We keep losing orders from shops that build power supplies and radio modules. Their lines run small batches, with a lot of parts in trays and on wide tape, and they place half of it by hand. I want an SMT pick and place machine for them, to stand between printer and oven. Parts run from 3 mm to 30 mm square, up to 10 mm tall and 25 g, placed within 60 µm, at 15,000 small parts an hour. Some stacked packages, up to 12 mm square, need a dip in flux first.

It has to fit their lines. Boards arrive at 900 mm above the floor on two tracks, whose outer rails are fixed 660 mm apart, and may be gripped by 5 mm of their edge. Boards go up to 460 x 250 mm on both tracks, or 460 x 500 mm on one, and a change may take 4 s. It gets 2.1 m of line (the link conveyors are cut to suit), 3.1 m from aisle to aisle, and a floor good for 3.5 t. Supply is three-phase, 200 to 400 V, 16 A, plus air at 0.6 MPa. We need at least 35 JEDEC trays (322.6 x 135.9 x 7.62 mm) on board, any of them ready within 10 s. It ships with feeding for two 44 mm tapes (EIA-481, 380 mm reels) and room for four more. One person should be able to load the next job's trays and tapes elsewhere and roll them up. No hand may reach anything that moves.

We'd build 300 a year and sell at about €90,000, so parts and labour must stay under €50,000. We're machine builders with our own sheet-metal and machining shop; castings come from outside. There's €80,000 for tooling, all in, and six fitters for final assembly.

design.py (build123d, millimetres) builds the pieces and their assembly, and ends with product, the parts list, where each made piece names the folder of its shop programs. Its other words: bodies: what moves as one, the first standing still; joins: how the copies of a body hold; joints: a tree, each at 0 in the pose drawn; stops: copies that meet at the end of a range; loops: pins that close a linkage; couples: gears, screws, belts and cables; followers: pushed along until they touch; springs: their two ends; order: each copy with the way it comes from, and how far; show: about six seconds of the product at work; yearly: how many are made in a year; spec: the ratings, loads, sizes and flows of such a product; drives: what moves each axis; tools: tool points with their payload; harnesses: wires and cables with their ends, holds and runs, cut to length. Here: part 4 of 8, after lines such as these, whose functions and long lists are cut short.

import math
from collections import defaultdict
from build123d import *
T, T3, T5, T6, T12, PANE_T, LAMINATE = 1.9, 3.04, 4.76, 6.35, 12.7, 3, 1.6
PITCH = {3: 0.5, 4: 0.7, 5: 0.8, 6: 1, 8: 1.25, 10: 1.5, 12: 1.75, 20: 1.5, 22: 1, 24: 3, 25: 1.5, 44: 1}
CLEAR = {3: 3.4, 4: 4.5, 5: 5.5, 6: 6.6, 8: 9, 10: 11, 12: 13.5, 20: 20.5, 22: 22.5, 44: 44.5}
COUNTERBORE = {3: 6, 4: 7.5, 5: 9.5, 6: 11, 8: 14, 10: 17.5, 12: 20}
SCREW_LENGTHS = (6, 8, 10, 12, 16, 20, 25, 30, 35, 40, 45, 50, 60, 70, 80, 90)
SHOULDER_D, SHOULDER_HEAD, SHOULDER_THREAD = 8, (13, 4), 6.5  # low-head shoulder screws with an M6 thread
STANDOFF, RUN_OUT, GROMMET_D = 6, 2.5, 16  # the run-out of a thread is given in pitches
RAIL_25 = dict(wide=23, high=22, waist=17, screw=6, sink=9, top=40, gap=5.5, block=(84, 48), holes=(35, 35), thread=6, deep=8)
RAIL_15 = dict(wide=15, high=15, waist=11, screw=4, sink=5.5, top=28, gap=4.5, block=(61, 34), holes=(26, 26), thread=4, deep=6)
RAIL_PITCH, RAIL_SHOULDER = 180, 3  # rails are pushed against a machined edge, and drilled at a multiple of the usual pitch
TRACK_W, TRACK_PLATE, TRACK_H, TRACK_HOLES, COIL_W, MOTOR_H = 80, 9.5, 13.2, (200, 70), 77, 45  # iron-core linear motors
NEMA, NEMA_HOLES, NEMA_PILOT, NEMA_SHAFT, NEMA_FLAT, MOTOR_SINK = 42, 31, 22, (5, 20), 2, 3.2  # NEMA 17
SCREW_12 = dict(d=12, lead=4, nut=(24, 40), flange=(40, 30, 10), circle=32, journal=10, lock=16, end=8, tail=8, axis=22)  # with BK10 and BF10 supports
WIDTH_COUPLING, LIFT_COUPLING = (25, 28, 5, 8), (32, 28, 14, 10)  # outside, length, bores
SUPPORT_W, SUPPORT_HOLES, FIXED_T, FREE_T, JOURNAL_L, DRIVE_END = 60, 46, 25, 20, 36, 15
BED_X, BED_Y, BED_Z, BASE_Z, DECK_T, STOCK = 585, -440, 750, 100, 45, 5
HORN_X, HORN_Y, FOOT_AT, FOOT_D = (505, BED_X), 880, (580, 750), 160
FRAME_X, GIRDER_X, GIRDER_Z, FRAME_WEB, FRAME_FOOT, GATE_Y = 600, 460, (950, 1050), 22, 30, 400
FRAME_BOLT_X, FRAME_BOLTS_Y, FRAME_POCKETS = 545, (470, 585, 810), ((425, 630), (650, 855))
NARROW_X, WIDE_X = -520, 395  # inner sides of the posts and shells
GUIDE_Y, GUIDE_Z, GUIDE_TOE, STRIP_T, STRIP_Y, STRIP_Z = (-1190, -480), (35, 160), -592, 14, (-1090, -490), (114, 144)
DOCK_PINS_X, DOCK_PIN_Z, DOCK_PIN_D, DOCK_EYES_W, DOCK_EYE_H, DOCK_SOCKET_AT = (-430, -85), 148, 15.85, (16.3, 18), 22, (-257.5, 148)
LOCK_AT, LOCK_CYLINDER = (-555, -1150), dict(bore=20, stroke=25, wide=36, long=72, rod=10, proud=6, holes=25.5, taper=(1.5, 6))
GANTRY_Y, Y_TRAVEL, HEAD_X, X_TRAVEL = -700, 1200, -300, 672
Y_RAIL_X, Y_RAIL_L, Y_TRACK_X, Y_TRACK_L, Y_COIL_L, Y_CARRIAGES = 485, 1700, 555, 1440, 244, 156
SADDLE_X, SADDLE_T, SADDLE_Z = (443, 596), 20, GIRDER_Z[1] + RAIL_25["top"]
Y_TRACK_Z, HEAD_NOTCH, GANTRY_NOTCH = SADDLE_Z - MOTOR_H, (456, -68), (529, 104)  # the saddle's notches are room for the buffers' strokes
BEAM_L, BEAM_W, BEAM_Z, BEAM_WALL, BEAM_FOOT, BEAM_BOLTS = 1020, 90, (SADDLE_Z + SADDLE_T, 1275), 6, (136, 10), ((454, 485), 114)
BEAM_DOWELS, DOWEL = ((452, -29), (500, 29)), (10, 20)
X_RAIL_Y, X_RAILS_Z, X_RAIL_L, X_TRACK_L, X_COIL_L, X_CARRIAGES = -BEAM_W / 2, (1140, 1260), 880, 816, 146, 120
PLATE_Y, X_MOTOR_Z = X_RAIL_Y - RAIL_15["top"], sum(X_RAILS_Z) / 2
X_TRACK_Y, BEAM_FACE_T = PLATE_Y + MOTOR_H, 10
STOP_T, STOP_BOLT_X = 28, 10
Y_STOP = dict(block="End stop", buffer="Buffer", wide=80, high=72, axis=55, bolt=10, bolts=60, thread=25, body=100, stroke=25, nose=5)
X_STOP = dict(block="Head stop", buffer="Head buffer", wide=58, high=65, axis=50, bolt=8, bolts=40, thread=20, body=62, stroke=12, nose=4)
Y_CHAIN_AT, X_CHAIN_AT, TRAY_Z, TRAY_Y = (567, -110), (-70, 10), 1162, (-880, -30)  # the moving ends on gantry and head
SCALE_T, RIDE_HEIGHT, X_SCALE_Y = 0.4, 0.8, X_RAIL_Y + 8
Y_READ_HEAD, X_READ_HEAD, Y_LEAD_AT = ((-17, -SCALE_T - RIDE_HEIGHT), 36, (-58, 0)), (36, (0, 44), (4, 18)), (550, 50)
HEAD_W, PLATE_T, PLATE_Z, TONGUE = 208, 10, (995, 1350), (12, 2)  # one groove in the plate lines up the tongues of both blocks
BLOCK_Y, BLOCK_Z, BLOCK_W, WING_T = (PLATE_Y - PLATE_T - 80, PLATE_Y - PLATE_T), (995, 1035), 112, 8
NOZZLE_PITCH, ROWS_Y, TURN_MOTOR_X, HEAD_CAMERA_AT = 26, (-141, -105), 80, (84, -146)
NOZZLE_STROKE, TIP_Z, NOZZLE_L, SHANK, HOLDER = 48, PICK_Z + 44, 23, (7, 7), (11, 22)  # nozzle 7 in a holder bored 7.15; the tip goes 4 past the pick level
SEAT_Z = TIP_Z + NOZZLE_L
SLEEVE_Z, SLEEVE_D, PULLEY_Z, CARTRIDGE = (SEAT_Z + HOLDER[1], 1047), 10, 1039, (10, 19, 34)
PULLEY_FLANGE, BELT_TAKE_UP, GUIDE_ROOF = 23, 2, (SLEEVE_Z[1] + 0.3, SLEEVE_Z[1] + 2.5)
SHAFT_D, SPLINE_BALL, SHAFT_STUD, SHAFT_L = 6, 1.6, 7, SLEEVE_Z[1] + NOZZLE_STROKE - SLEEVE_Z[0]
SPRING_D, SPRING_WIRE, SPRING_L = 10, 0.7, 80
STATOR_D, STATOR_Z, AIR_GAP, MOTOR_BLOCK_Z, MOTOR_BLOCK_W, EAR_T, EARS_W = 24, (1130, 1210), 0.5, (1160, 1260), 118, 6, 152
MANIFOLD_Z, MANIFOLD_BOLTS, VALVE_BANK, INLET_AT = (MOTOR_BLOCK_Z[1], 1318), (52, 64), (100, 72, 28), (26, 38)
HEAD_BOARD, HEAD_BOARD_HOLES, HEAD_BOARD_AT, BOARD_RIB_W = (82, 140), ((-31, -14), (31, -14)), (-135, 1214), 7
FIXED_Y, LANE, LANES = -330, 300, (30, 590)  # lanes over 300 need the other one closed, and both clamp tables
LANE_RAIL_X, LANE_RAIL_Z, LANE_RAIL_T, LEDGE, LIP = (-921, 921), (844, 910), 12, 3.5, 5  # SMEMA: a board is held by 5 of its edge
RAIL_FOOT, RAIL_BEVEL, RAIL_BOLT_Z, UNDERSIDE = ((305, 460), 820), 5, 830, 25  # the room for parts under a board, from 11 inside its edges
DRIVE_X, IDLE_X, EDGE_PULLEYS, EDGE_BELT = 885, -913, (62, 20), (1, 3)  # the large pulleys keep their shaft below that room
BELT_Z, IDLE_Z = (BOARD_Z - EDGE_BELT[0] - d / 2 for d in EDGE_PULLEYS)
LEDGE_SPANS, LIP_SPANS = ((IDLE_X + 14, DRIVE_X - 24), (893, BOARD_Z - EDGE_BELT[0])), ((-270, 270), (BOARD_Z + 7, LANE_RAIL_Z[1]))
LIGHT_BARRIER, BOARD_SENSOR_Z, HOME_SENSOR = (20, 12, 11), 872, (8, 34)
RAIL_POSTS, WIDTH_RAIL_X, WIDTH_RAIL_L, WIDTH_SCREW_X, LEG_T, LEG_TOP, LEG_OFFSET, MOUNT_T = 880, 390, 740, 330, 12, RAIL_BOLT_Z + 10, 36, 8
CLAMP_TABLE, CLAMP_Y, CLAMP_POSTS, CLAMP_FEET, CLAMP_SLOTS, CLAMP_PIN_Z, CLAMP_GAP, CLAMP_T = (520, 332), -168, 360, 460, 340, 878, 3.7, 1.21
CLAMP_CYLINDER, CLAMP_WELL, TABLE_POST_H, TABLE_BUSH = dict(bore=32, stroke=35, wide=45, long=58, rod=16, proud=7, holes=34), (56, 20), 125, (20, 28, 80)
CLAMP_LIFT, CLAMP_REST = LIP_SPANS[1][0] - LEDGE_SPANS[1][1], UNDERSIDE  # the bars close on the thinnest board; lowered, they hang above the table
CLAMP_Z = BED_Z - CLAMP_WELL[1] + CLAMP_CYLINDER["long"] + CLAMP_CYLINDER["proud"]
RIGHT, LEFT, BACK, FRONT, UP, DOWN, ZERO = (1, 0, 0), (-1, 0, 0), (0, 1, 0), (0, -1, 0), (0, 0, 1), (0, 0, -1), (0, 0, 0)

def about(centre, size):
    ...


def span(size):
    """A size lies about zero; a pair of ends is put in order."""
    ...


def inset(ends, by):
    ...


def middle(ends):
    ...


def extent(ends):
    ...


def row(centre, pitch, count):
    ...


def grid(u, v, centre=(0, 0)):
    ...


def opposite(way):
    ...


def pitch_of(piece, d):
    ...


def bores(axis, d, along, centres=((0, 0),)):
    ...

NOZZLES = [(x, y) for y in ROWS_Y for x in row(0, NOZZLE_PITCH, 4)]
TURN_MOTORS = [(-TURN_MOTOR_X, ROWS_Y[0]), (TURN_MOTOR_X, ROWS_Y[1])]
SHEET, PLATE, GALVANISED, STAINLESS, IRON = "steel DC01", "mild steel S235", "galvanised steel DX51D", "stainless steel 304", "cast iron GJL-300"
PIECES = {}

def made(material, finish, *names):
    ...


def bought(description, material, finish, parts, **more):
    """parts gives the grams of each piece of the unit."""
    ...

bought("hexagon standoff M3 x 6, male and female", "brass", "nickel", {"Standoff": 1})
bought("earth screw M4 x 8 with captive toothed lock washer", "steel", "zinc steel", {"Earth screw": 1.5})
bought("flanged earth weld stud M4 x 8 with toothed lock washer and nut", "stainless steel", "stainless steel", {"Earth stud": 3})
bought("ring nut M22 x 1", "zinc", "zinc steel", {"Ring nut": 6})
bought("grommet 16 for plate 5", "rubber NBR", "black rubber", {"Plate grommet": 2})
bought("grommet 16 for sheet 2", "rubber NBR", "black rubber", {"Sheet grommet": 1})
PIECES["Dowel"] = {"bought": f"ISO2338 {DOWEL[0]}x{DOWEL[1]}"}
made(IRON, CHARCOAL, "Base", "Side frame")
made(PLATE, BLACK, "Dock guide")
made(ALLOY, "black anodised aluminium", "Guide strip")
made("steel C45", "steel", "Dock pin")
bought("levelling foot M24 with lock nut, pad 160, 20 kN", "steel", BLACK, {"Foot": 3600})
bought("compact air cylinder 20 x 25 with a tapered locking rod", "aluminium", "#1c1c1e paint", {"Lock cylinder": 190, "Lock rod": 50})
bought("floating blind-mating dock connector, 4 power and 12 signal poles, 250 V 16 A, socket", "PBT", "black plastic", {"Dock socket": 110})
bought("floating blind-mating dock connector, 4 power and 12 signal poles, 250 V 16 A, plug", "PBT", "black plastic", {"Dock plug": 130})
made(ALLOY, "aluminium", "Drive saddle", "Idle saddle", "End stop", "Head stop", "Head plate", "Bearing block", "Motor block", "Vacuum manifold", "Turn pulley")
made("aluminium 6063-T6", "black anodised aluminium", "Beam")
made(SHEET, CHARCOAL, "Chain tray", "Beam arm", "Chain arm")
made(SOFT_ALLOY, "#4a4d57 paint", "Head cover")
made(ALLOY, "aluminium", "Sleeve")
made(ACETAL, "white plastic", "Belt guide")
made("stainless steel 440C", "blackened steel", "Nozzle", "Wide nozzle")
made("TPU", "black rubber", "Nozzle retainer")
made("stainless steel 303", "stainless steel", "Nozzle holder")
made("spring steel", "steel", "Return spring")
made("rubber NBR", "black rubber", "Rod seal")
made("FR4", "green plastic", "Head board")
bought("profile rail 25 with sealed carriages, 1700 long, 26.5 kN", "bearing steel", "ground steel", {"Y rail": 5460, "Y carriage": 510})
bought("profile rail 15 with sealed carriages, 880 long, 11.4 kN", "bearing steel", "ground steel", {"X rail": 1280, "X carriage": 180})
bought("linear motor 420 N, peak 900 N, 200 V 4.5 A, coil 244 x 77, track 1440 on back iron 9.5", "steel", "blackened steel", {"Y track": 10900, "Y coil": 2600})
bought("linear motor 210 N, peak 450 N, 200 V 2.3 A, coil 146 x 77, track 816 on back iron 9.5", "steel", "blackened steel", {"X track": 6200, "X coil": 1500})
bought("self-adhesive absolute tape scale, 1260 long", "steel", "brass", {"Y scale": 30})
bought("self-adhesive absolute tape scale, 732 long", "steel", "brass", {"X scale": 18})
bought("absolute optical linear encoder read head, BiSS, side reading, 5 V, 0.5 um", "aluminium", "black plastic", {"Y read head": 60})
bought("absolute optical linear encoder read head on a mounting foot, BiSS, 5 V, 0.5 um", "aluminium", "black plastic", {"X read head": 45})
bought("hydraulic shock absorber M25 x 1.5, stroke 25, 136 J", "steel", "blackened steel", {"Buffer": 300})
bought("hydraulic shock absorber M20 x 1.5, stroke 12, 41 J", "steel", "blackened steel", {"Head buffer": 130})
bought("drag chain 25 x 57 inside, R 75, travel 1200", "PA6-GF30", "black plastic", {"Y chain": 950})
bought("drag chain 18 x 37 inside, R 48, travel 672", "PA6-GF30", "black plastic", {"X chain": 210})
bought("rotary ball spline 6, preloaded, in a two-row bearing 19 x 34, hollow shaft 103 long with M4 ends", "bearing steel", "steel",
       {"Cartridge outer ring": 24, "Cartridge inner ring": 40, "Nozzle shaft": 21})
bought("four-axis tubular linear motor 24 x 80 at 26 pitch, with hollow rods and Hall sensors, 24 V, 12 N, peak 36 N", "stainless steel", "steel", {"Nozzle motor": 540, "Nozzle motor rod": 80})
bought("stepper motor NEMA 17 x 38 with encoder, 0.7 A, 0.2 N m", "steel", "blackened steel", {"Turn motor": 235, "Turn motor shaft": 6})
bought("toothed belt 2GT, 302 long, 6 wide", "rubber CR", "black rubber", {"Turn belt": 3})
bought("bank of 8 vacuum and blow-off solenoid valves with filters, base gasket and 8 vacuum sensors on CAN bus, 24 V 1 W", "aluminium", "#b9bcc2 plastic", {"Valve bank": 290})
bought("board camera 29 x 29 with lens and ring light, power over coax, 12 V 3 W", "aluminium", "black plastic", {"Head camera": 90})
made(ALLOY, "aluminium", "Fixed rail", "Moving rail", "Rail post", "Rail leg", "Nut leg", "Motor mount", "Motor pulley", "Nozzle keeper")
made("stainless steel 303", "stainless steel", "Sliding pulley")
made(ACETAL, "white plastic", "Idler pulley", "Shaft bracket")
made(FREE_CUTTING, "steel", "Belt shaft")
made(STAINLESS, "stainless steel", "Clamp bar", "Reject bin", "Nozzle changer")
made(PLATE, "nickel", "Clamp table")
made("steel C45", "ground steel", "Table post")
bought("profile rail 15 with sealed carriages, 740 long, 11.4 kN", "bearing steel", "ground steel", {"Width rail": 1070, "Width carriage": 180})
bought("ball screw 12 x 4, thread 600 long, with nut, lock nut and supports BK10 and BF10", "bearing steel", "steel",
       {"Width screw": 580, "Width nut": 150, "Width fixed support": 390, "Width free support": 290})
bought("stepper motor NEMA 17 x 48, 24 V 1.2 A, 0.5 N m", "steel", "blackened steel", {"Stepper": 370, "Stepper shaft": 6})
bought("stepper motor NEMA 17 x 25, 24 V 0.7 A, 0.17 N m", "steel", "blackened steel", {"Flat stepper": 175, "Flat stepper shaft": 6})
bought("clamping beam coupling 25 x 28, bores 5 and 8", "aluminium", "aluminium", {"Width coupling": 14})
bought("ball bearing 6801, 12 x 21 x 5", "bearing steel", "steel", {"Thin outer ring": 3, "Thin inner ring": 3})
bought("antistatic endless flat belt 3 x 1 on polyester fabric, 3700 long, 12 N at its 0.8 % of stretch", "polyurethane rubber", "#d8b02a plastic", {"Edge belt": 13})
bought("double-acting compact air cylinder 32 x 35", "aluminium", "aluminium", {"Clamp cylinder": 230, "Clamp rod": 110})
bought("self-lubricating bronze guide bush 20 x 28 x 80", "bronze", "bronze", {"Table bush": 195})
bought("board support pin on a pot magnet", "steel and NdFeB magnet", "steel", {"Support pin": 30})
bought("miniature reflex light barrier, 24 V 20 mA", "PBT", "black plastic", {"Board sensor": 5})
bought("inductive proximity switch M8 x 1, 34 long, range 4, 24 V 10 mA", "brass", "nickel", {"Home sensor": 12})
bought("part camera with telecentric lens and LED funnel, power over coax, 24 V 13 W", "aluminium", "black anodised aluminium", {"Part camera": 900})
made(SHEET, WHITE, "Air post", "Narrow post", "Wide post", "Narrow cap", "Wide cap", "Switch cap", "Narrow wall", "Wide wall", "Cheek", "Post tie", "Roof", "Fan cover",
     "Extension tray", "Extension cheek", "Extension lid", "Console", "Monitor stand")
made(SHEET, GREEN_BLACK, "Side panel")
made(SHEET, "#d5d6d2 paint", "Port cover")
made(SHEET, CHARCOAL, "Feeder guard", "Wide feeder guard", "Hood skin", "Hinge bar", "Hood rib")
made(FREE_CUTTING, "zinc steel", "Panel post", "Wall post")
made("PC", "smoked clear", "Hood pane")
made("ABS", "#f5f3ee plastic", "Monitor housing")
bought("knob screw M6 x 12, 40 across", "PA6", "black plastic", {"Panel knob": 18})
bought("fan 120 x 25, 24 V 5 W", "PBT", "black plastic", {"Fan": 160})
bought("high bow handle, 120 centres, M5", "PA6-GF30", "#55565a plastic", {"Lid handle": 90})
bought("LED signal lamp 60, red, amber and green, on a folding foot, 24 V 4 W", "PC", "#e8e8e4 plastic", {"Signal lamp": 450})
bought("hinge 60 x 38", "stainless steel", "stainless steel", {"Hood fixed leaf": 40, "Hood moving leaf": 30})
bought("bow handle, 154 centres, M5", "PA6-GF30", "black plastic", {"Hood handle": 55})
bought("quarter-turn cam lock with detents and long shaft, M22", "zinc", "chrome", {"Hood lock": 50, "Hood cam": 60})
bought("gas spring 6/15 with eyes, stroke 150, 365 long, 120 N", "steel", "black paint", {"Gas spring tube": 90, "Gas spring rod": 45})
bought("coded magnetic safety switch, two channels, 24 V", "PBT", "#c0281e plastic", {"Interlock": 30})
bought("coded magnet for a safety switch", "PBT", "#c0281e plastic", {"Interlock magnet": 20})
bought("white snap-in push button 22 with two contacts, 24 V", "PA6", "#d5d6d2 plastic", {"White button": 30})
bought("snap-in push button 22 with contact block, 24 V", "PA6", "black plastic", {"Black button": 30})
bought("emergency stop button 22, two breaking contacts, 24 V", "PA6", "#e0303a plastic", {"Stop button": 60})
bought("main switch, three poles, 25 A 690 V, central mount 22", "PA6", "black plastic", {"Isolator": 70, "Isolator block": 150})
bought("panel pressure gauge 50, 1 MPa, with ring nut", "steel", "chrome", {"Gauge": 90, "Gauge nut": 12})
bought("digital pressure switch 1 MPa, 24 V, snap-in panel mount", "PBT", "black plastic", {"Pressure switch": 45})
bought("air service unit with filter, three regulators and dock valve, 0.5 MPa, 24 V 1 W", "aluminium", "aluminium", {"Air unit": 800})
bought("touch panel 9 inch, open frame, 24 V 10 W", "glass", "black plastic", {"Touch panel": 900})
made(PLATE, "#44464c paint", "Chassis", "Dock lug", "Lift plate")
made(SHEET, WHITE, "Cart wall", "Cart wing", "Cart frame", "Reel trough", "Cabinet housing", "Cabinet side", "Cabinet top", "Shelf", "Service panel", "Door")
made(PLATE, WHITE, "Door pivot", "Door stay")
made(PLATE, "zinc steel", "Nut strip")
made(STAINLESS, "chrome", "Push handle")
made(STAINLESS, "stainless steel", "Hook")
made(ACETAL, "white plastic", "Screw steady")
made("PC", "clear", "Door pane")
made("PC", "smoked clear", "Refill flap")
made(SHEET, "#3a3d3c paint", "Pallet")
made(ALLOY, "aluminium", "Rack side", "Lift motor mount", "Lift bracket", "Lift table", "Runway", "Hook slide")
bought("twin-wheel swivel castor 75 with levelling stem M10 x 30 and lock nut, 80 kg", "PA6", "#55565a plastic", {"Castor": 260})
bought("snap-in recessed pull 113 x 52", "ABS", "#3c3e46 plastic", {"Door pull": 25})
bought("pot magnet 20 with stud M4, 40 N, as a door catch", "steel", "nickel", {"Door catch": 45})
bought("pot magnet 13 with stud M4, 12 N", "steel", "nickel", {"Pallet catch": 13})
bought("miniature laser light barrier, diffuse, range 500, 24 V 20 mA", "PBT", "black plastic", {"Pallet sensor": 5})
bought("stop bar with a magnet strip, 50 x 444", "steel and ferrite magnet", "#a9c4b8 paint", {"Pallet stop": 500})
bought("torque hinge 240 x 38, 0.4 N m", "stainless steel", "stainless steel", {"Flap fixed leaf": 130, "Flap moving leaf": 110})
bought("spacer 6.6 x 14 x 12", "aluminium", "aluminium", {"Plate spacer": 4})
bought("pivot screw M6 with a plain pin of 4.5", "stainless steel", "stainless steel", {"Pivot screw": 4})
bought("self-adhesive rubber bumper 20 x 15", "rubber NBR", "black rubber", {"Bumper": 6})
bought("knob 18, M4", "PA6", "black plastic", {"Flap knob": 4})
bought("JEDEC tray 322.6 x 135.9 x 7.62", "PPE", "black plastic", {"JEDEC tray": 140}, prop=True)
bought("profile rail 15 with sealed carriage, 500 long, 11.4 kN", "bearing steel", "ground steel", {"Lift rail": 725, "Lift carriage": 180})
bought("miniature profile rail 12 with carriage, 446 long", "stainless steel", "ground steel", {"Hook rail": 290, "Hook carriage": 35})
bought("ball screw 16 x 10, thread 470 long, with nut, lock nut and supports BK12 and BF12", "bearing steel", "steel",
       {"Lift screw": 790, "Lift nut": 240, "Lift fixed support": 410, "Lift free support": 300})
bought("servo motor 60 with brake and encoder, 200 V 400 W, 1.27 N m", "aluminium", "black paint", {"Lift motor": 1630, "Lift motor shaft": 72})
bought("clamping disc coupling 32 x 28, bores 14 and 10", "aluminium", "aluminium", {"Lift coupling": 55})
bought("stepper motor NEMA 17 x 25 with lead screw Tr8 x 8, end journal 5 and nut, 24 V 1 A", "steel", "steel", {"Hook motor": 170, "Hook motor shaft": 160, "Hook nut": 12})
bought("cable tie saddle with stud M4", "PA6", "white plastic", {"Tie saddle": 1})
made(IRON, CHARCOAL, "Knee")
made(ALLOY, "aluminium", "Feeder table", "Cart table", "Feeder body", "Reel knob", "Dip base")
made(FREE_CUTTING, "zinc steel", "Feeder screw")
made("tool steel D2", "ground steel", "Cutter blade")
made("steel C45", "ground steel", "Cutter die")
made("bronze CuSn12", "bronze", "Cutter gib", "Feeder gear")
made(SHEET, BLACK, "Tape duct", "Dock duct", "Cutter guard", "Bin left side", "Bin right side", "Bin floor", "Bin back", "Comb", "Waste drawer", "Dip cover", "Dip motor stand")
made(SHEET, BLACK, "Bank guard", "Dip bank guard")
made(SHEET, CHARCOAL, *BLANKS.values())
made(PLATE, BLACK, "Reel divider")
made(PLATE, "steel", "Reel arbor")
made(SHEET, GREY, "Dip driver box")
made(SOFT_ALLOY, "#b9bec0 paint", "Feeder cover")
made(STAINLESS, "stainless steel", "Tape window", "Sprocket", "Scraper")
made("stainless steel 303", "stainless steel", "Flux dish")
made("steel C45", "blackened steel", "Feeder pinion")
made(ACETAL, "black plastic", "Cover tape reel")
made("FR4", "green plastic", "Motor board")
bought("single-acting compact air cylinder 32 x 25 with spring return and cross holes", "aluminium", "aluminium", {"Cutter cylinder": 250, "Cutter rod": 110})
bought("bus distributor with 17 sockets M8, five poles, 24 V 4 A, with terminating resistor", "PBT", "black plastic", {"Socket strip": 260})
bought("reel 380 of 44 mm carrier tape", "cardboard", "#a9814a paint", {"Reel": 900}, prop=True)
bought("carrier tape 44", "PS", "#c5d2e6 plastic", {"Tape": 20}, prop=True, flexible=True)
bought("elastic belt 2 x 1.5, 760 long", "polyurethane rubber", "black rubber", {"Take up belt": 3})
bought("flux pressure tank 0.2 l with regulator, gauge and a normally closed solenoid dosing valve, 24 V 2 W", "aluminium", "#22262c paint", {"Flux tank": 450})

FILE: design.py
bought("elbow dosing spout, M6", "stainless steel", "stainless steel", {"Flux spout": 14})

made(GALVANISED, "zinc steel", "Drive plate")
made("FR4", "green plastic", "IO board")
bought("top-hat rail 35 x 7.5, 750 long", "steel", "zinc steel", {"DIN rail": 255})
bought("clip-on rail carrier for a board 100 x 160", "PVC", "green plastic", {"Board carrier": 120})
bought("clip-on power supply, 200 V in, 24 V 20 A out", "aluminium", "aluminium", {"Power supply": 1200})
bought("clip-on row of 16 three-level terminals and 12 fuse terminals, 500 V 24 A, with fuses of 1, 2, 4 and 16 A", "PA6", "grey plastic", {"Terminals": 600})
bought("row of 9 distribution and earth terminals and 10 fuse terminals on a rail of its own, 500 V 24 A, with fuses of 2, 4 and 6.3 A", "PA6", "grey plastic", {"Power terminals": 420})
bought("clip-on mains terminals, three poles and main earth, 690 V 32 A", "PA6", "grey plastic", {"Inlet terminals": 110})
bought("clip-on circuit breaker, three poles, C 16 A", "PA6", "white plastic", {"Breaker": 330})
bought("clip-on contactor, three poles and a mirror contact, 18 A, coil 24 V 3 W", "PA6", "grey plastic", {"Contactor": 350})
bought("clip-on safety relay, two channels, monitored reset, feedback loop, outputs delayed by 0.3 s, 24 V 2 W", "PA6", "#e3c020 plastic", {"Safety relay": 190})
bought("servo drive with CAN bus, safe torque off and dynamic brake, 200 V 750 W", "aluminium", "#2a2c30 plastic", {"Servo drive": 1500})
bought("island of four 5/2 solenoid valves with separate galleries for vacuum and blow-off, 24 V 1 W", "aluminium", "aluminium", {"Valve island": 600})
bought("three-phase autotransformer with mains filter, 200 to 480 V in, 200 V 5.5 kVA out", "steel", "grey paint", {"Transformer": 27000})
bought("fanless industrial computer with four CAN channels and frame grabber, 24 V 60 W", "aluminium", "black anodised aluminium", {"Computer": 2800})
bought("dry vacuum pump 60 l/min, 200 V 120 W", "aluminium", "grey paint", {"Vacuum pump": 4500})
bought("cable gland M20 with lock nut", "PA6", "black plastic", {"Mains gland": 12, "Gland nut": 3})


# ================================================================ Layout: where each copy lies, what holds it, and when it is fitted

PLACES, HOLES, THREADS, BODIES = defaultdict(list), defaultdict(list), defaultdict(list), {"frame": []}
ORDER, JOINS, JOINTS, STOPS, LOOPS, COUPLES, FOLLOWERS, SPRINGS, DRIVES, TOOLS = ([] for _ in range(10))


def facing(at, z, x=None):
    """The place of a piece whose own z and x point these ways."""
    return Plane(at, x_dir=x or (BACK if abs(z[0]) > 0.9 else RIGHT), z_dir=z).location


def moved(place, point):
    return tuple(round(v, 8) + 0.0 for v in (place * Pos(*point)).position)


def swung(place, way):
    return tuple(round(v, 10) + 0.0 for v in (place * Pos(*way)).position - place.position)


def onward(point, way, distance):
    return tuple(p + w * distance for p, w in zip(point, way))


def piece_of(copy):
    return copy.rpartition("-")[0]


def place_of(copy):
    return PLACES[piece_of(copy)][int(copy.rpartition("-")[2]) - 1]


def note_once(entries, entry):
    if entry not in entries:
        entries.append(entry)


def thread(piece, male, d, start, end):
    note_once(THREADS[piece], {"male": male, "d": d, "pitch": pitch_of(piece, d), "from": start, "to": end})


class Site:
    """A place to work at: a frame of coordinates, the body that takes the copies, and the list that takes the steps."""

    def __init__(self, name, frame=Location(), body="frame", steps=ORDER):
        self.name, self.frame, self.body, self.steps = name, frame, body, steps

    def point(self, at):
        return moved(self.frame, at)

    def way(self, way):
        return swung(self.frame, way)

    def at(self, place, name=""):
        return Site(f"{self.name} {name}".strip(), self.frame * place, self.body, self.steps)

    def of(self, copy):
        """The same body and steps, in a copy's own coordinates."""
        return Site(self.name, place_of(copy), self.body, self.steps)

    def on(self, other):
        """The same coordinates and steps, for another site's body."""
        return Site(self.name, self.frame, other.body, self.steps)

    def bench(self):
        """The same place, built aside."""
        return Site(self.name, self.frame, self.body, [])

    def bring(self, bench, name, way, travel):
        self.steps.append({"group": f"{bench.name} {name}", "steps": bench.steps})
        self.put([f"@{bench.name} {name}"], way, travel)

    # ------------------------------------------------------------ What moves

    def joint(self, name, kind, at, axis, limits=None, **more):
        """Gives the site of the body that moves; body and joint share their name."""
        name = f"{self.name} {name}"
        JOINTS.append({"name": name, "type": kind, "on": self.body, "moves": name, "at": self.point(at), "axis": self.way(axis), **({"range": limits} if limits else {}), **more})
        BODIES[name] = []
        return Site(self.name, self.frame, name, self.steps)

    def stop(self, at, *between):
        STOPS.append({"joint": self.body, "at": at, "between": between})

    def holds_by(self, *pair):
        next(joint for joint in JOINTS if joint["name"] == self.body)["holds_by"] = pair

    def drive(self, by, rated, peak, speed, brake=False, **more):
        DRIVES.append({"joint": self.body, "by": by, "rated": rated, "peak": peak, "speed": speed, "brake": brake, **more})

    def follow(self, driver, *between, **how):
        COUPLES.append({"follows": self.body, "drive": driver.body, "between": between, **how})

    # ------------------------------------------------------------ Copies and steps

    def place(self, piece, place=Location(), **joins):
        """joins name the copy, or the copies, that it is pressed, glued or welded to."""
        PLACES[piece].append(self.frame * place)
        copy = f"{piece}-{len(PLACES[piece])}"
        BODIES[self.body].append(copy)
        JOINS.extend([copy, other, how] for how, others in joins.items() for other in ([others] if isinstance(others, str) else others))
        return copy

    def put(self, copies, way=UP, travel=40):
        self.steps.append({"put": list(copies), **({"from": self.way(way), "travel": travel} if self.steps else {})})
        return copies

    def fit(self, piece, place=Location(), way=UP, travel=40, **joins):
        return self.put([self.place(piece, place, **joins)], way, travel)[0]

    def leave(self, *moves):
        """The last step's way goes on, out of a closed room."""
        step = self.steps[-1]
        step["path"] = [onward(ZERO, step.pop("from"), step.pop("travel")), *map(self.way, moves)]

    def wrap(self, piece, place=Location(), how="wound", **joins):
        """Belts, bands and tapes are led round what is there."""
        self.steps.append({"put": [self.place(piece, place, **joins)], "in_place": how})
        return self.steps[-1]["put"][0]

    # ------------------------------------------------------------ Fastenings

    def hole(self, copy, kind, d, depth, mouth, way, listed=False):
        own, piece = place_of(copy).inverse() * self.frame, piece_of(copy)
        mouth, way, depth = moved(own, mouth), swung(own, way), round(depth, 5)
        if not any(other[:3] == (kind, d, depth) and math.dist(other[3], onward(mouth, way, depth)) < 0.01 for other in HOLES[piece]):  # from its far side
            note_once(HOLES[piece], (kind, d, depth, mouth, way))
        if kind == "tapped" and (listed or "bought" in PIECES[piece]):
            thread(piece, False, d, mouth, onward(mouth, way, depth))

    def bolt(self, d, mouths, way, stack, into, button=False, sink=0, reach=None, through=None):
        """Screws go in at the mouths, through a stack of copies with their thicknesses. The thread is blind, used for reach at most, or goes through a wall.

        Screws on gantries, heads and lift, and all shoulder screws, take thread locker. Covers are tapped in the sheet, without clinch nuts
        """
        grip = sum(stack.values()) - sink
        if through:
            length = min(size for size in SCREW_LENGTHS if size > grip + min(0.85 * through, 1.2 * d))
        else:
            length = max(size for size in SCREW_LENGTHS if size < grip + (reach or 2.2 * d) + 0.1)
        piece = f"{'Button' if button else 'Cap'} screw M{d}x{length}"
        PIECES.setdefault(piece, {"bought": f"{'ISO7380' if button else 'ISO4762'} M{d}x{length}"})
        spare = 0.6 if "bought" in PIECES[piece_of(into)] else 3 * PITCH[d]
        for mouth in mouths:
            depth = 0
            for copy, thick in stack.items():
                sunk = 0 if depth else sink
                if sunk:
                    self.hole(copy, "counterbore", COUNTERBORE[d], sunk, mouth, way)
                self.hole(copy, "clear", CLEAR[d], thick - sunk, onward(mouth, way, depth + sunk), way)
                depth += thick
            self.hole(into, "tapped", d, through or length - grip + spare, onward(mouth, way, depth), way)
        return self.put([self.place(piece, facing(onward(mouth, way, sink), opposite(way))) for mouth in mouths], opposite(way), length + sink + 1)

    def relieved_thread(self, copy, d, depth, mouth, way):
        """Its counterbore takes the run-out of a turned stud."""
        relief = RUN_OUT * PITCH[d]
        self.hole(copy, "counterbore", CLEAR[d], relief, mouth, way)
        self.hole(copy, "tapped", d, depth - relief, onward(mouth, way, relief), way, listed=True)

    def stud(self, piece, d, length, mouth, way, into, through=None, travel=None):
        """A piece with a thread below its own z = 0 is screwed in."""
        if "bought" in PIECES[piece]:
            self.hole(into, "tapped", d, through or length + 3 * PITCH[d], mouth, way)
        else:
            self.relieved_thread(into, d, length + 3 * PITCH[d], mouth, way)
        thread(piece, True, d, ZERO, (0, 0, -length))
        return self.fit(piece, facing(mouth, opposite(way)), opposite(way), travel or length + 2)

    def barrel(self, piece, d, threaded, mouth, out, proud, into, wall, way=None):
        """A threaded body lies in a wall, with its tip, which is its z = 0, set proud of the mouth; thread locker keeps it there."""
        self.hole(into, "tapped", d, wall, mouth, opposite(out))
        thread(piece, True, d, *[(0, 0, z) for z in threaded])
        return self.fit(piece, facing(onward(mouth, out, proud), out), way or out, proud + wall + 2 if way else 2 - threaded[1] - proud)

    def shoulder_screw(self, length, mouth, way, into, through=None):
        piece = f"Shoulder screw 8x{length}"
        bought(f"low-head shoulder screw 8 x {length}, M6", "alloy steel", "blackened steel", {piece: round(5 + 0.4 * length)})
        return self.stud(piece, 6, SHOULDER_THREAD, mouth, way, into, through, length + 18)

    def through_panel(self, piece, d, nut, mouth, out, panel, t=T, travel=50, nut_h=4):
        """A unit goes through a sheet from outside, and its nut comes from behind."""
        self.hole(panel, "clear", CLEAR[d], t, mouth, opposite(out))
        thread(piece, True, d, ZERO, (0, 0, -t - nut_h - 3))
        thread(nut, False, d, ZERO, (0, 0, nut_h))
        unit = self.fit(piece, facing(mouth, out), out, travel)
        self.fit(nut, facing(onward(mouth, out, -t), opposite(out)), opposite(out), travel)
        return unit

    def snap_in(self, piece, d, mouth, out, panel):
        self.hole(panel, "clear", CLEAR[d], T, mouth, opposite(out))
        return self.fit(piece, facing(mouth, out), out, snap=panel)

    # ------------------------------------------------------------ Bought units with their screws

    def rail(self, piece, size, length, seat, through=None, pitch=RAIL_PITCH):
        """The rail lies along this site's x."""
        rail = self.fit(piece)
        mouths = [(x, 0, size["high"]) for x in row(0, pitch, int((length - 16) // pitch) + 1)]
        self.bolt(size["screw"], mouths, DOWN, {rail: size["high"]}, seat, sink=size["sink"], through=through)
        return rail

    def onto_carriage(self, carriage, size, stack, sink=0):
        mouths = [(x, y, size["top"] + sum(stack.values())) for x, y in grid(*size["holes"])]
        self.of(carriage).bolt(size["thread"], mouths, DOWN, stack, carriage, sink=sink, reach=size["deep"])

    def track(self, piece, length, seat, through=None):
        track = self.fit(piece)
        mouths = [(x, y, TRACK_PLATE) for x in row(0, TRACK_HOLES[0], int((length - 16) // TRACK_HOLES[0]) + 1) for y in span(TRACK_HOLES[1])]
        self.bolt(5, mouths, DOWN, {track: TRACK_PLATE}, seat, button=True, reach=12, through=through)
        return track

    def stepper(self, piece, rotor, place, wall, thick, sink=0, travel=30):
        """The motor's face lies at place, against a wall; the shaft belongs to the rotor's body. It sits on its pilot and two screws; a turning motor slides in slots, and has four."""
        motor, corners = self.at(place), grid(NEMA_HOLES, NEMA_HOLES)[::1 if piece == "Turn motor" else 3]
        parts = motor.put([motor.place(piece), motor.on(rotor).place(f"{piece} shaft")], DOWN, travel)
        motor.bolt(3, [(x, y, thick) for x, y in corners], DOWN, {wall: thick}, parts[0], sink=sink, reach=5.5)
        return parts

    def coupling(self, piece, size, place, shafts):
        """It is pushed onto the screw from below; a screw draws each slit hub shut."""
        (outside, length, *bores), site = size, self.at(place)
        coupling, radius = site.fit(piece, way=DOWN, clamp=shafts), outside / 2
        mouths = [(radius, (outside + max(bores)) / 4, z) for z in inset((0, length), 4.5)]
        site.bolt(3, mouths, LEFT, {coupling: radius + 0.5}, coupling, sink=radius - 4, through=12)

    def ball_screw(self, name, size, length, rotor, slide, nut_place, seat, through=None):
        """Screw, nut and both supports come as a set, which lies along this site's z and is bolted down toward -y."""
        screw, nut = self.on(rotor).place(f"{name} screw"), self.on(slide).place(f"{name} nut", nut_place)
        fixed, free = self.place(f"{name} fixed support", Pos(0, 0, -FIXED_T)), self.place(f"{name} free support", Pos(0, 0, length))
        self.put([screw, nut, fixed, free], BACK, 60)
        for support, z in ((fixed, -FIXED_T / 2), (free, length + FREE_T / 2)):
            self.bolt(6, [(x, 10, z) for x in span(SUPPORT_HOLES)], FRONT, {support: size["axis"] + 10}, seat, through=through)
        rotor.follow(slide, screw, nut, ratio=360 / size["lead"], unit=True)
        return screw, nut, fixed, free

    def board(self, piece, holes, seats):
        """On bosses or standoffs, which stand on this site's z = 0."""
        board = self.fit(piece, Pos(0, 0, STANDOFF))
        for at, seat in zip(holes, seats):
            self.bolt(3, [(*at, STANDOFF + LAMINATE)], DOWN, {board: LAMINATE}, seat, button=True, reach=4.5)
        return board

    def raised_board(self, piece, holes, seat, through=None):
        return self.board(piece, holes, [self.stud("Standoff", 3, 5, (*at, 0), DOWN, seat, through) for at in holes])

    def hinge(self, name, length, flap, *sheets):
        """The hinge's axis is this site's x. Under each leaf lie copies with their thicknesses; the last is tapped."""
        leaves = self.put([self.place(f"{name} fixed leaf"), self.on(flap).place(f"{name} moving leaf")])
        for site, leaf, y, stack in zip((self, self.on(flap)), leaves, (13, -13), sheets):
            seat, t = stack.popitem()
            site.bolt(4, [(x, y, -1) for x in span(length - 14)], DOWN, {leaf: 3, **stack}, seat, button=True, through=t)
        return leaves

    def earth_screw(self, mouth, way, into, through=None):
        """On a spot that is kept bare of paint; a sheet is tapped from its far side."""
        start, along = (onward(mouth, way, through), opposite(way)) if through else (mouth, way)
        self.hole(into, "tapped", 4, through or 9, start, along)
        thread("Earth screw", True, 4, ZERO, (0, 0, -6.2))
        return self.fit("Earth screw", facing(mouth, opposite(way)), opposite(way), 10)


HALVES = FRONT_HALF, REAR_HALF = Site("front"), Site("rear", Rot(0, 0, 180))


BASE = FRONT_HALF.fit("Base")


def own(half, piece, k=0, count=1):
    """Copy k of the count that each half has."""
    return f"{piece}-{HALVES.index(half) * count + k + 1}"


def fit_feet_and_dock(half):
    """Gives the lock's joint, a pin that ends the docked unit's way, and the lock's rod."""
    for x in span(2 * FOOT_AT[0]):
        half.stud("Foot", 24, 50, (x, -FOOT_AT[1], BASE_Z), UP, BASE)
    face, level = NARROW_X + T6, middle(STRIP_Z)
    guide = half.fit("Dock guide", way=RIGHT)
    strip = half.fit("Guide strip", Pos(face, 0, 0), RIGHT)
    half.bolt(8, [(face + STRIP_T, y, level) for y in about(-660, 290)], LEFT, {strip: STRIP_T, guide: T6}, BASE, sink=9)
    half.bolt(6, [(face + STRIP_T, -1010, level)], LEFT, {strip: STRIP_T}, guide, sink=8, through=T6)
    pins = [half.stud("Dock pin", 12, 20, (x, BED_Y, DOCK_PIN_Z), BACK, BASE) for x in DOCK_PINS_X]
    socket = half.fit("Dock socket", facing((DOCK_SOCKET_AT[0], BED_Y, DOCK_SOCKET_AT[1]), FRONT), FRONT)
    half.of(socket).bolt(4, [(x, 0, 4) for x in span(94)], DOWN, {socket: 4}, BASE)
    lock = half.at(Pos(*LOCK_AT, GUIDE_Z[0] + T6 + LOCK_CYLINDER["long"]))
    bolt = lock.joint("dock lock", "slide", ZERO, UP, (-LOCK_CYLINDER["stroke"], 0))
    parts = lock.put([lock.place("Lock cylinder"), bolt.place("Lock rod", Pos(0, 0, LOCK_CYLINDER["stroke"]))])
    lock.bolt(4, [(v, v, 0) for v in span(LOCK_CYLINDER["holes"])], DOWN, {parts[0]: LOCK_CYLINDER["long"]}, guide, sink=8, through=T6)
    bolt.drive(parts, 150, 150, 100)
    return bolt.body, pins[0], parts[1]


def fit_side_frame(half):
    frame = half.fit("Side frame", travel=220)
    half.bolt(12, [(FRAME_BOLT_X, side * y, BED_Z + FRAME_FOOT) for side in (1, -1) for y in FRAME_BOLTS_Y], DOWN, {frame: FRAME_FOOT}, BASE)
    half.leave((-100, 0, 0), (0, 0, 700))
    return frame

def fit_end_stop(site, size, place, seat, through=None, nose=None):
    """Gives the buffer, whose tip lies at place and looks along its -x; its body stands out of the block by nose.

    At full speed and thrust a gantry brings 110 J and is stopped with 5.2 kN, a head 32 J and 3.1 kN.
    """
    proud = size["stroke"] + (nose or size["nose"])
    site = site.at(place * Pos(proud, 0, 0))
    stop = site.fit(size["block"])
    site.bolt(size["bolt"], [(STOP_BOLT_X, y, size["high"]) for y in span(size["bolts"])], DOWN, {stop: size["high"]}, seat, through=through)
    return site.barrel(size["buffer"], size["thread"], (-size["stroke"], -size["stroke"] - size["body"]), (0, 0, size["axis"]), LEFT, proud, stop, STOP_T)


def fit_y_way(half, frame):
    """Gives the magnet track, and the buffer at its outer end."""
    top, centre = GIRDER_Z[1], GANTRY_Y + Y_TRAVEL / 2
    half.at(facing((Y_RAIL_X, 0, top), UP, BACK)).rail("Y rail", RAIL_25, Y_RAIL_L, frame)
    half.fit("Y scale", facing((GIRDER_X, centre, top - 10), LEFT), LEFT, glue=frame)
    track = half.at(facing((Y_TRACK_X, centre, Y_TRACK_Z), UP, BACK)).track("Y track", Y_TRACK_L, frame)
    return track, fit_end_stop(half, Y_STOP, facing((Y_TRACK_X, GANTRY_Y - Y_COIL_L / 2, Y_TRACK_Z), UP, FRONT), frame)


def fit_gantry(half, other, frame, track, buffer):
    """The gantry is driven on its own half's frame; its other end floats on the far rail. Gives the head's site and plate.

    The two gantries can't pass each other, so each ends its inward stroke with a buffer of its own on the other's beam.
    """
    top, centre, deck = GIRDER_Z[1], GANTRY_Y + Y_TRAVEL / 2, BEAM_Z[0]
    gantry = half.at(Pos(0, GANTRY_Y, 0)).joint("gantry", "slide", (Y_RAIL_X, 0, top), BACK, (0, Y_TRAVEL))
    carriages = [gantry.fit("Y carriage", facing((x, y, top), UP, BACK), FRONT, 280) for x, y in ((Y_RAIL_X, Y_CARRIAGES / 2), (Y_RAIL_X, -Y_CARRIAGES / 2), (-Y_RAIL_X, 0))]
    bench = gantry.bench()
    saddle = bench.fit("Drive saddle", Pos(0, 0, SADDLE_Z))
    coil = bench.fit("Y coil", facing((Y_TRACK_X, 0, Y_TRACK_Z), UP, BACK), DOWN)
    bench.bolt(5, [(x, y, deck) for x in about(Y_TRACK_X, 50) for y in row(0, 75, 3)], DOWN, {saddle: SADDLE_T}, coil, sink=7, reach=7.5)
    reader = bench.fit("Y read head", Pos(GIRDER_X, 0, SADDLE_Z), DOWN)
    bench.of(reader).bolt(3, [(-9, y, Y_READ_HEAD[2][0]) for y in span(24)], UP, {reader: extent(Y_READ_HEAD[2])}, saddle, sink=34)
    bench.put([bench.place("Dowel", Pos(*at, deck + BEAM_WALL + 1 - DOWEL[1]), press=saddle) for at in BEAM_DOWELS])
    gantry.bring(bench, "drive saddle", UP, 80)
    for carriage in carriages[:2]:
        gantry.onto_carriage(carriage, RAIL_25, {saddle: SADDLE_T}, 7)
    idle = gantry.fit("Idle saddle", Pos(-Y_RAIL_X, 0, SADDLE_Z))
    gantry.onto_carriage(carriages[2], RAIL_25, {idle: SADDLE_T - 3}, 8)
    gantry.stop(0, saddle, buffer)
    gantry.drive((track, coil), 420, 900, 2000)

    bench = gantry.bench()
    beam = bench.fit("Beam")
    for z in X_RAILS_Z:
        bench.at(facing((0, X_RAIL_Y, z), FRONT)).rail("X rail", RAIL_15, X_RAIL_L, beam, BEAM_FACE_T)
    head = gantry.at(Pos(HEAD_X, 0, 0)).joint("head", "slide", (0, X_RAIL_Y, X_MOTOR_Z), RIGHT, about(-HEAD_X, X_TRAVEL))
    spots = [(HEAD_X + X_CARRIAGES / 2, X_RAILS_Z[0]), (HEAD_X - X_CARRIAGES / 2, X_RAILS_Z[0]), (HEAD_X, X_RAILS_Z[1])]
    x_carriages = [bench.on(head).fit("X carriage", facing((x, X_RAIL_Y, z), FRONT), LEFT, x + X_RAIL_L / 2 + 35) for x, z in spots]
    gantry.bring(bench, "beam", UP, 40)
    for columns, seat in ((BEAM_BOLTS[0], saddle), ([-Y_RAIL_X], idle)):
        gantry.bolt(10, [(x, y, deck + BEAM_FOOT[1]) for x in columns for y in span(BEAM_BOLTS[1])], DOWN, {beam: BEAM_FOOT[1]}, seat, through=SADDLE_T)
    meeting = -2 * GANTRY_Y - Y_TRAVEL - BEAM_W / 2
    gantry.hole(beam, "clear", Y_STOP["thread"] + 3, BEAM_WALL, (Y_RAIL_X, BEAM_W / 2, deck + Y_STOP["axis"]), FRONT)
    buffer = fit_end_stop(gantry, Y_STOP, facing((Y_RAIL_X, meeting, deck), UP, FRONT), saddle, SADDLE_T, meeting - Y_STOP["stroke"] - GANTRY_NOTCH[1])
    gantry.stop(Y_TRAVEL, buffer, own(other, "Beam"))
    x_track = gantry.at(facing((0, X_TRACK_Y, X_MOTOR_Z), FRONT)).track("X track", X_TRACK_L, beam, BEAM_FACE_T)
    gantry.fit("X scale", Pos(0, X_SCALE_Y, BEAM_Z[1]), glue=beam)
    x_buffers = [fit_end_stop(gantry, X_STOP, facing((way[0] * (X_TRAVEL + HEAD_W) / 2, X_TRACK_Y, X_MOTOR_Z), FRONT, way), beam, BEAM_FACE_T) for way in (LEFT, RIGHT)]
    chain = gantry.fit("X chain", facing((*X_CHAIN_AT, BEAM_Z[1]), UP, LEFT))
    gantry.of(chain).bolt(4, [(-14, y, 2.5) for y in span(34)], DOWN, {chain: 2.5}, beam, button=True, through=BEAM_WALL)
    plate = fit_head(head, x_carriages, x_track, x_buffers)

    tray = half.fit("Chain tray", way=RIGHT)
    half.bolt(6, [(FRAME_X + T3, y, top - 35) for y in about(middle(TRAY_Y), 500)], LEFT, {tray: T3}, frame, button=True)
    chain = half.fit("Y chain", facing((Y_CHAIN_AT[0], centre + Y_CHAIN_AT[1], TRAY_Z), UP, FRONT))
    half.of(chain).bolt(5, [(-14, y, 5.5) for y in span(50)], DOWN, {chain: 5.5}, tray, button=True, through=T3)
    arm = gantry.fit("Beam arm")
    gantry.bolt(5, [(x, BEAM_W / 2 + T3, BEAM_Z[1] - 30) for x in (463, 492)], FRONT, {arm: T3}, beam, button=True, through=BEAM_WALL)
    return head, plate


def fit_nozzle_unit(unit, nut, turn, stator):
    """Spring and rod go in from above through the stator, and shaft, holder and nozzle from below, with thread locker. The site turns with the spline nut."""
    lift = unit.joint("lift", "slide", (0, 0, SLEEVE_Z[1]), UP, (-NOZZLE_STROKE, 0))
    spring = unit.fit("Return spring", Pos(0, 0, SLEEVE_Z[1]), UP, 220)
    rod = lift.fit("Nozzle motor rod", Pos(0, 0, SLEEVE_Z[0] + SHAFT_L), UP, 170)
    shaft = lift.fit("Nozzle shaft", Pos(0, 0, SLEEVE_Z[0]), DOWN, 110)
    holder = lift.fit("Nozzle holder", Pos(0, 0, SEAT_Z), DOWN, 12)
    for copy, z, way in ((rod, SHAFT_L, UP), (holder, 0, DOWN)):
        lift.of(shaft).relieved_thread(copy, 4, SHAFT_STUD + 2.5, (0, 0, z), way)
        thread("Nozzle shaft", True, 4, (0, 0, z), onward((0, 0, z), way, SHAFT_STUD))
    nozzle = lift.fit("Nozzle", Pos(0, 0, SEAT_Z), DOWN, 12)
    lift.wrap("Nozzle retainer", Pos(0, 0, SEAT_Z), "opened", clamp=[holder, nozzle])
    lift.stop(0, holder, nut)
    lift.stop(-NOZZLE_STROKE, rod, nut)
    lift.drive((stator, rod), 12, 36, 1000, **{"with": turn})
    SPRINGS.append({"copy": spring, "from": [unit.body, unit.point((0, 0, SLEEVE_Z[1]))], "to": [lift.body, unit.point((0, 0, SLEEVE_Z[1] + SPRING_L))]})
    return {"on": nozzle, "at": unit.point((0, 0, TIP_Z)), "payload_kg": 0.03}


def fit_turning_gear(head, body):
    """A motor turns each row of four sleeves. Gives the spline nuts' sites and copies, and the joints that turn them."""
    units, nuts, sleeves, turns = [], [], [], []
    for k, at in enumerate(NOZZLES, 1):
        seat, level = head.at(Pos(*at, 0), f"nozzle {k}"), Pos(0, 0, BLOCK_Z[1] - CARTRIDGE[2])
        units.append(seat.joint("sleeve", "hinge", (0, 0, BLOCK_Z[1]), UP))
        nuts.append(seat.put([seat.place("Cartridge outer ring", level, press=body), units[-1].place("Cartridge inner ring", level)], travel=50)[1])
        sleeves.append(units[-1].fit("Sleeve", Pos(0, 0, BLOCK_Z[1]), press=nuts[-1]))
    for k, (at, way) in enumerate(zip(TURN_MOTORS, (RIGHT, LEFT))):
        rotor = head.joint(f"turn {k + 1}", "hinge", (*at, BLOCK_Z[1]), UP)
        motor = head.stepper("Turn motor", rotor, Pos(*at, BLOCK_Z[1] - WING_T), body, WING_T, MOTOR_SINK)
        pulley = rotor.fit("Turn pulley", Pos(*at, PULLEY_Z), glue=motor[1])  # the flat drives, retaining compound keeps it on
        belt = head.wrap("Turn belt", facing((*at, PULLEY_Z + 1.5), UP, way))
        rotor.drive(motor, 0.15, 0.2, 1800)
        for unit, sleeve in list(zip(units, sleeves))[4 * k:4 * k + 4]:
            unit.follow(rotor, sleeve, pulley, belt=belt)
            turns.append(rotor.body)
    guide = head.fit("Belt guide")
    head.bolt(3, [(x, middle(ROWS_Y), GUIDE_ROOF[1]) for x in span(2 * NOZZLE_PITCH)], DOWN, {guide: GUIDE_ROOF[1] - BLOCK_Z[1]}, body, reach=8)
    return units, nuts, turns


def fit_head(head, carriages, track, buffers):
    """Gives its plate."""
    limits, centre = about(-HEAD_X, X_TRAVEL), middle(ROWS_Y)
    bench = head.bench()
    plate = bench.fit("Head plate")
    coil = bench.fit("X coil", facing((0, X_TRACK_Y, X_MOTOR_Z), FRONT), BACK)
    bench.bolt(5, [(x, BLOCK_Y[1], z) for x, z in grid(100, 50, (0, X_MOTOR_Z))], BACK, {plate: PLATE_T}, coil, sink=5.5, reach=7.5)
    arm = bench.fit("Chain arm", way=BACK)
    bench.bolt(5, [(x, PLATE_Y + T3, PLATE_Z[1] - 15) for x in about(X_CHAIN_AT[0] + 22, 50)], FRONT, {arm: T3}, plate, button=True, through=PLATE_T)
    body = bench.fit("Bearing block", way=FRONT)
    bench.bolt(5, [(x, PLATE_Y, z) for x, z in grid(2 * NOZZLE_PITCH, 24, (0, middle(BLOCK_Z)))], FRONT, {plate: PLATE_T}, body)
    head.bring(bench, "head plate", FRONT, 60)
    for carriage in carriages:
        head.onto_carriage(carriage, RAIL_15, {plate: PLATE_T}, 4.5)
    reader = head.fit("X read head", Pos(0, PLATE_Y, BEAM_Z[1]), RIGHT, 150)
    head.bolt(3, [(x, BLOCK_Y[1], BEAM_Z[1] + 12) for x in span(24)], BACK, {plate: PLATE_T}, reader, sink=3.5)
    for at, buffer in zip(limits, buffers):
        head.stop(at, plate, buffer)
    head.drive((track, coil), 210, 450, 2000)

    camera = head.fit("Head camera", Pos(*HEAD_CAMERA_AT, BLOCK_Z[1]), travel=60)
    head.of(camera).bolt(3, [(v, v, -WING_T) for v in span(20)], UP, {body: WING_T}, camera)
    turning = fit_turning_gear(head, body)
    bench = head.bench()
    motors = bench.fit("Motor block")
    rows = bench.put([bench.place("Nozzle motor", Pos(0, y, 0), glue=motors) for y in ROWS_Y], DOWN, 60)
    head.bring(bench, "motor block", FRONT, 40)
    head.bolt(4, [(x, BLOCK_Y[1] - EAR_T, z) for x, z in grid(EARS_W - 12, 56, (0, X_MOTOR_Z))], BACK, {motors: EAR_T}, plate, through=PLATE_T)
    stators = [rows[ROWS_Y.index(y)] for _, y in NOZZLES]
    TOOLS.append([fit_nozzle_unit(*parts) for parts in zip(*turning, stators)][0])
    head.fit("Rod seal", Pos(0, 0, MANIFOLD_Z[0]), UP, 60)
    manifold = head.fit("Vacuum manifold", travel=60)
    bank = head.fit("Valve bank", Pos(0, centre, MANIFOLD_Z[1]))
    head.of(bank).bolt(4, [(x, y, 6) for x, y in grid(*MANIFOLD_BOLTS)], DOWN, {bank: 6, manifold: extent(MANIFOLD_Z)}, motors, sink=2)
    for out, across in ((LEFT, FRONT), (RIGHT, BACK)):
        head.at(facing((out[0] * MOTOR_BLOCK_W / 2, *HEAD_BOARD_AT), out, across)).board("Head board", HEAD_BOARD_HOLES, [motors] * 2)
    return plate


def fit_head_cover(head, plate):
    cover = head.fit("Head cover", way=FRONT, travel=120)
    for way in (LEFT, RIGHT):
        head.bolt(4, [(-way[0] * (HEAD_W / 2 + T), PLATE_Y - PLATE_T / 2, z) for z in (1140, 1320)], way, {cover: T}, plate, button=True)


def fit_cylinder(site, name, size, travel=None):
    """The cylinder's back lies on this site's z = 0. Gives the rod's site, the barrel and the rod."""
    face = site.at(Pos(0, 0, size["long"]))
    ram = face.joint(name.lower(), "slide", ZERO, UP, (0, travel or size["stroke"]))
    barrel, rod = face.put([face.place(f"{name} cylinder"), ram.place(f"{name} rod")], travel=30)
    force = round(0.45 * math.pi / 4 * size["bore"] ** 2)  # 0.5 MPa, less friction or a return spring
    ram.drive((barrel, rod), force, force, 100)
    return site.on(ram), barrel, rod


def fit_home_sensor(site, mouth, out, proud, into, wall):
    site.barrel("Home sensor", HOME_SENSOR[0], (0, -HOME_SENSOR[1]), mouth, out, proud, into, wall, opposite(out))


def fit_edge_gear(side, rail, way, rotor, pulley, table):
    """Idler, belt and clamp bar of a rail, whose lane lies toward way."""
    axle = (IDLE_X, 0, IDLE_Z)
    idler = side.joint("idler", "hinge", axle, BACK)
    wheel = idler.fit("Idler pulley", facing(axle, way), way, 15)
    side.shoulder_screw(LIP, axle, opposite(way), rail)
    belt = side.wrap("Edge belt", facing(onward(axle, way, 0.35), way, (DRIVE_X - IDLE_X, 0, BELT_Z - IDLE_Z)))
    idler.follow(rotor, wheel, pulley, belt=belt)
    pins = [(x, 0, CLAMP_PIN_Z) for x in span(CLAMP_SLOTS)]
    lifter = side.joint("clamp bar", "slide", pins[0], UP, (0, CLAMP_LIFT))
    bar = lifter.fit("Clamp bar", Pos(*onward(ZERO, way, (CLAMP_GAP + LIP) / 2)), way, 5)
    for at in pins:
        side.hole(rail, "counterbore", SHOULDER_D + 0.5, CLAMP_GAP, onward(at, way, CLAMP_GAP), opposite(way))
    screws = [side.shoulder_screw(LIP, at, opposite(way), rail) for at in pins]
    lifter.stop(0, bar, screws[0])
    lifter.stop(CLAMP_LIFT, bar, rail)
    FOLLOWERS.append({"joint": lifter.body, "between": [bar, table], "toward": -1})


def fit_clamp_table(half):
    """The posts float in the table's holes, and are tightened when they stand in their bushes."""
    site = half.at(Pos(0, CLAMP_Y, BED_Z))
    site.put([site.place("Table bush", Pos(x, 0, -DECK_T), press=BASE) for x in span(CLAMP_POSTS)], travel=DECK_T + 5)
    ram, barrel, rod = fit_cylinder(site.at(Pos(0, 0, -CLAMP_WELL[1])), "Clamp", CLAMP_CYLINDER, CLAMP_LIFT + CLAMP_REST)
    site.of(barrel).bolt(5, [(v, v, 0) for v in span(CLAMP_CYLINDER["holes"])], DOWN, {barrel: CLAMP_CYLINDER["long"]}, BASE, sink=6)
    ram = site.on(ram).at(Pos(0, 0, CLAMP_Z - BED_Z))
    bench = ram.bench()
    table = bench.fit("Clamp table")
    for x in span(CLAMP_POSTS):
        bench.bolt(8, [(x, 0, T6)], DOWN, {table: T6}, bench.fit("Table post", Pos(x, 0, 0), DOWN), reach=14)
    ram.bring(bench, "clamp table", UP, TABLE_POST_H)
    ram.bolt(8, [(0, 0, T6)], DOWN, {table: T6}, rod, reach=14)
    ram.put([ram.place("Support pin", Pos(x, FIXED_Y + LANES[0] / 2 - CLAMP_Y, T6), magnet=table) for x in span(160)])
    return table


def fit_width_drive(half, lane):
    """Gives the ball nut."""
    length, flange = extent(LANES) + SCREW_12["nut"][1], SCREW_12["flange"][2]
    axis = half.at(facing((WIDTH_SCREW_X, FIXED_Y + LANES[0] - LEG_T - flange, BED_Z + SCREW_12["axis"]), BACK, LEFT))
    rotor, joint = axis.joint("width screw", "hinge", ZERO, UP), -JOURNAL_L - DRIVE_END
    screw, nut, *supports = axis.ball_screw("Width", SCREW_12, length, rotor, lane, Pos(0, 0, LANE - LANES[0] + flange), BASE)
    for width, support in zip(LANES, supports):
        lane.stop(width - LANE, nut, support)
    bench = axis.at(Pos(0, 0, joint - NEMA_SHAFT[1] - 3)).bench()
    mount = bench.fit("Motor mount")
    motor = bench.stepper("Stepper", rotor, Location(), mount, MOUNT_T, MOTOR_SINK)
    rotor.coupling("Width coupling", WIDTH_COUPLING, Pos(0, 0, joint - WIDTH_COUPLING[1] / 2) * Rot(0, 0, 90), [screw, motor[1]])
    axis.bring(bench, "width motor", DOWN, 30)
    axis.of(mount).bolt(4, [(x, SCREW_12["axis"], MOUNT_T / 2) for x in span(50)], FRONT, {mount: 2 * SCREW_12["axis"]}, BASE)
    lane.drive(motor, 300, 450, 40)
    return nut


def fit_lane_bed(half, other):
    """All that lies under the rails. Gives the clamp table, the lane's site, its carriages and its nut."""
    table, setting = fit_clamp_table(half), [width - LANE for width in LANES]
    lane = half.at(Pos(0, FIXED_Y + LANE, 0)).joint("lane", "slide", (WIDTH_RAIL_X, 0, BED_Z), BACK, setting, after={f"{other.name} lane": setting[0]})
    carriages = [lane.fit("Width carriage", facing((x, -LEG_OFFSET, BED_Z), UP, BACK), FRONT, 340) for x in span(2 * WIDTH_RAIL_X)]
    return table, lane, carriages, fit_width_drive(half, lane)


def fit_lane(half, table, lane, carriages, nut):
    """Gives the fixed rail, and the belt motor's site and pulley."""
    fixed, bench, legs = half.at(Pos(0, FIXED_Y, 0)), lane.bench(), []
    for x, carriage in zip(span(2 * WIDTH_RAIL_X), carriages):
        legs.append((x, lane.fit("Rail leg", Pos(x, 0, BED_Z + RAIL_15["top"]))))
        lane.onto_carriage(carriage, RAIL_15, {legs[-1][1]: 10})
    legs.append((WIDTH_SCREW_X, lane.fit("Nut leg", Pos(WIDTH_SCREW_X, 0, BED_Z + SCREW_12["axis"]))))
    lane.of(nut).bolt(4, [(x, 0, -10) for x in span(SCREW_12["circle"])], UP, {nut: 10}, legs[-1][1], sink=4.5, through=LEG_T)
    axle, seat = (DRIVE_X, 0, BELT_Z), facing((DRIVE_X, LANE_RAIL_T, BELT_Z), FRONT)
    moving, slider = bench.fit("Moving rail"), bench.joint("sliding pulley", "hinge", axle, BACK)
    rings = bench.put([bench.place("Thin outer ring", seat, press=moving), slider.place("Thin inner ring", seat)], BACK)
    follower = slider.fit("Sliding pulley", facing(axle, FRONT), FRONT, press=rings[1])
    lane.bring(bench, "moving rail", UP, 60)
    for x, leg in legs:
        lane.bolt(5, [(u, -LEG_T, RAIL_BOLT_Z) for u in about(x, 20)], BACK, {leg: LEG_T}, moving, through=LANE_RAIL_T)
    fit_edge_gear(lane.at(Location(), "moving"), moving, FRONT, slider, follower, table)

    posts = [(x, fixed.fit("Rail post", Pos(x, -LANE_RAIL_T, BED_Z))) for x in span(RAIL_POSTS)]
    for _, post in posts:
        fixed.of(post).bolt(6, [(u, -27, 10) for u in span(22)], DOWN, {post: 10}, BASE)
    rail = fixed.fit("Fixed rail")
    for x, post in posts:
        fixed.bolt(5, [(u, -LANE_RAIL_T - LEG_T, RAIL_BOLT_Z) for u in about(x, 22)], BACK, {post: LEG_T}, rail, through=LANE_RAIL_T)
    rotor = fixed.joint("belt", "hinge", axle, BACK)
    motor = fixed.stepper("Stepper", rotor, facing(onward(axle, FRONT, LANE_RAIL_T), BACK), rail, LANE_RAIL_T, 4)
    pulley = rotor.fit("Motor pulley", facing(axle, BACK), BACK, glue=motor[1])
    rotor.drive(motor, 0.38, 0.5, 970)  # 12 N at 530 mm/s; the two belts slip at 21 N, and a board of 3 kg drags 7 N
    fit_edge_gear(fixed.at(Location(), "fixed"), rail, BACK, rotor, pulley, table)
    for x in span(extent(LIP_SPANS[0]) + 24):
        sensor = fixed.fit("Board sensor", facing((x, 0, BOARD_SENSOR_Z), BACK), BACK)
        fixed.of(sensor).bolt(3, [(0, 0, 11)], DOWN, {sensor: 11}, rail, sink=3)
    fit_home_sensor(fixed, (WIDTH_SCREW_X, 0, RAIL_BOLT_Z), BACK, LANES[0] - LEG_T - 0.5, rail, LANE_RAIL_T)  # it sees the nut's leg at the narrowest lane
    return rail, rotor, pulley, slider.body, follower


def fit_conveyor():
    for half in HALVES:
        half.at(facing((WIDTH_RAIL_X, 0, BED_Z), UP, BACK)).rail("Width rail", RAIL_15, WIDTH_RAIL_L, BASE, pitch=240)
    beds = [fit_lane_bed(*halves) for halves in (HALVES, HALVES[::-1])]
    lanes = [fit_lane(half, *bed) for half, bed in zip(HALVES, beds)]
    for half, (_, rotor, pulley, slider, follower), (far_rail, *_) in zip(HALVES, lanes, lanes[::-1]):
        shaft = rotor.fit("Belt shaft", facing((DRIVE_X, 0, BELT_Z), BACK), BACK, 690)
        FOLLOWERS.append({"joint": slider, "between": [follower, shaft], "pushed": True})
        bracket = half.fit("Shaft bracket", Pos(0, LANE_RAIL_T - FIXED_Y, 0), BACK)
        half.of(bracket).bolt(5, [(DRIVE_X - 20, LEG_T, BELT_Z)], FRONT, {bracket: LEG_T}, far_rail, through=LANE_RAIL_T)
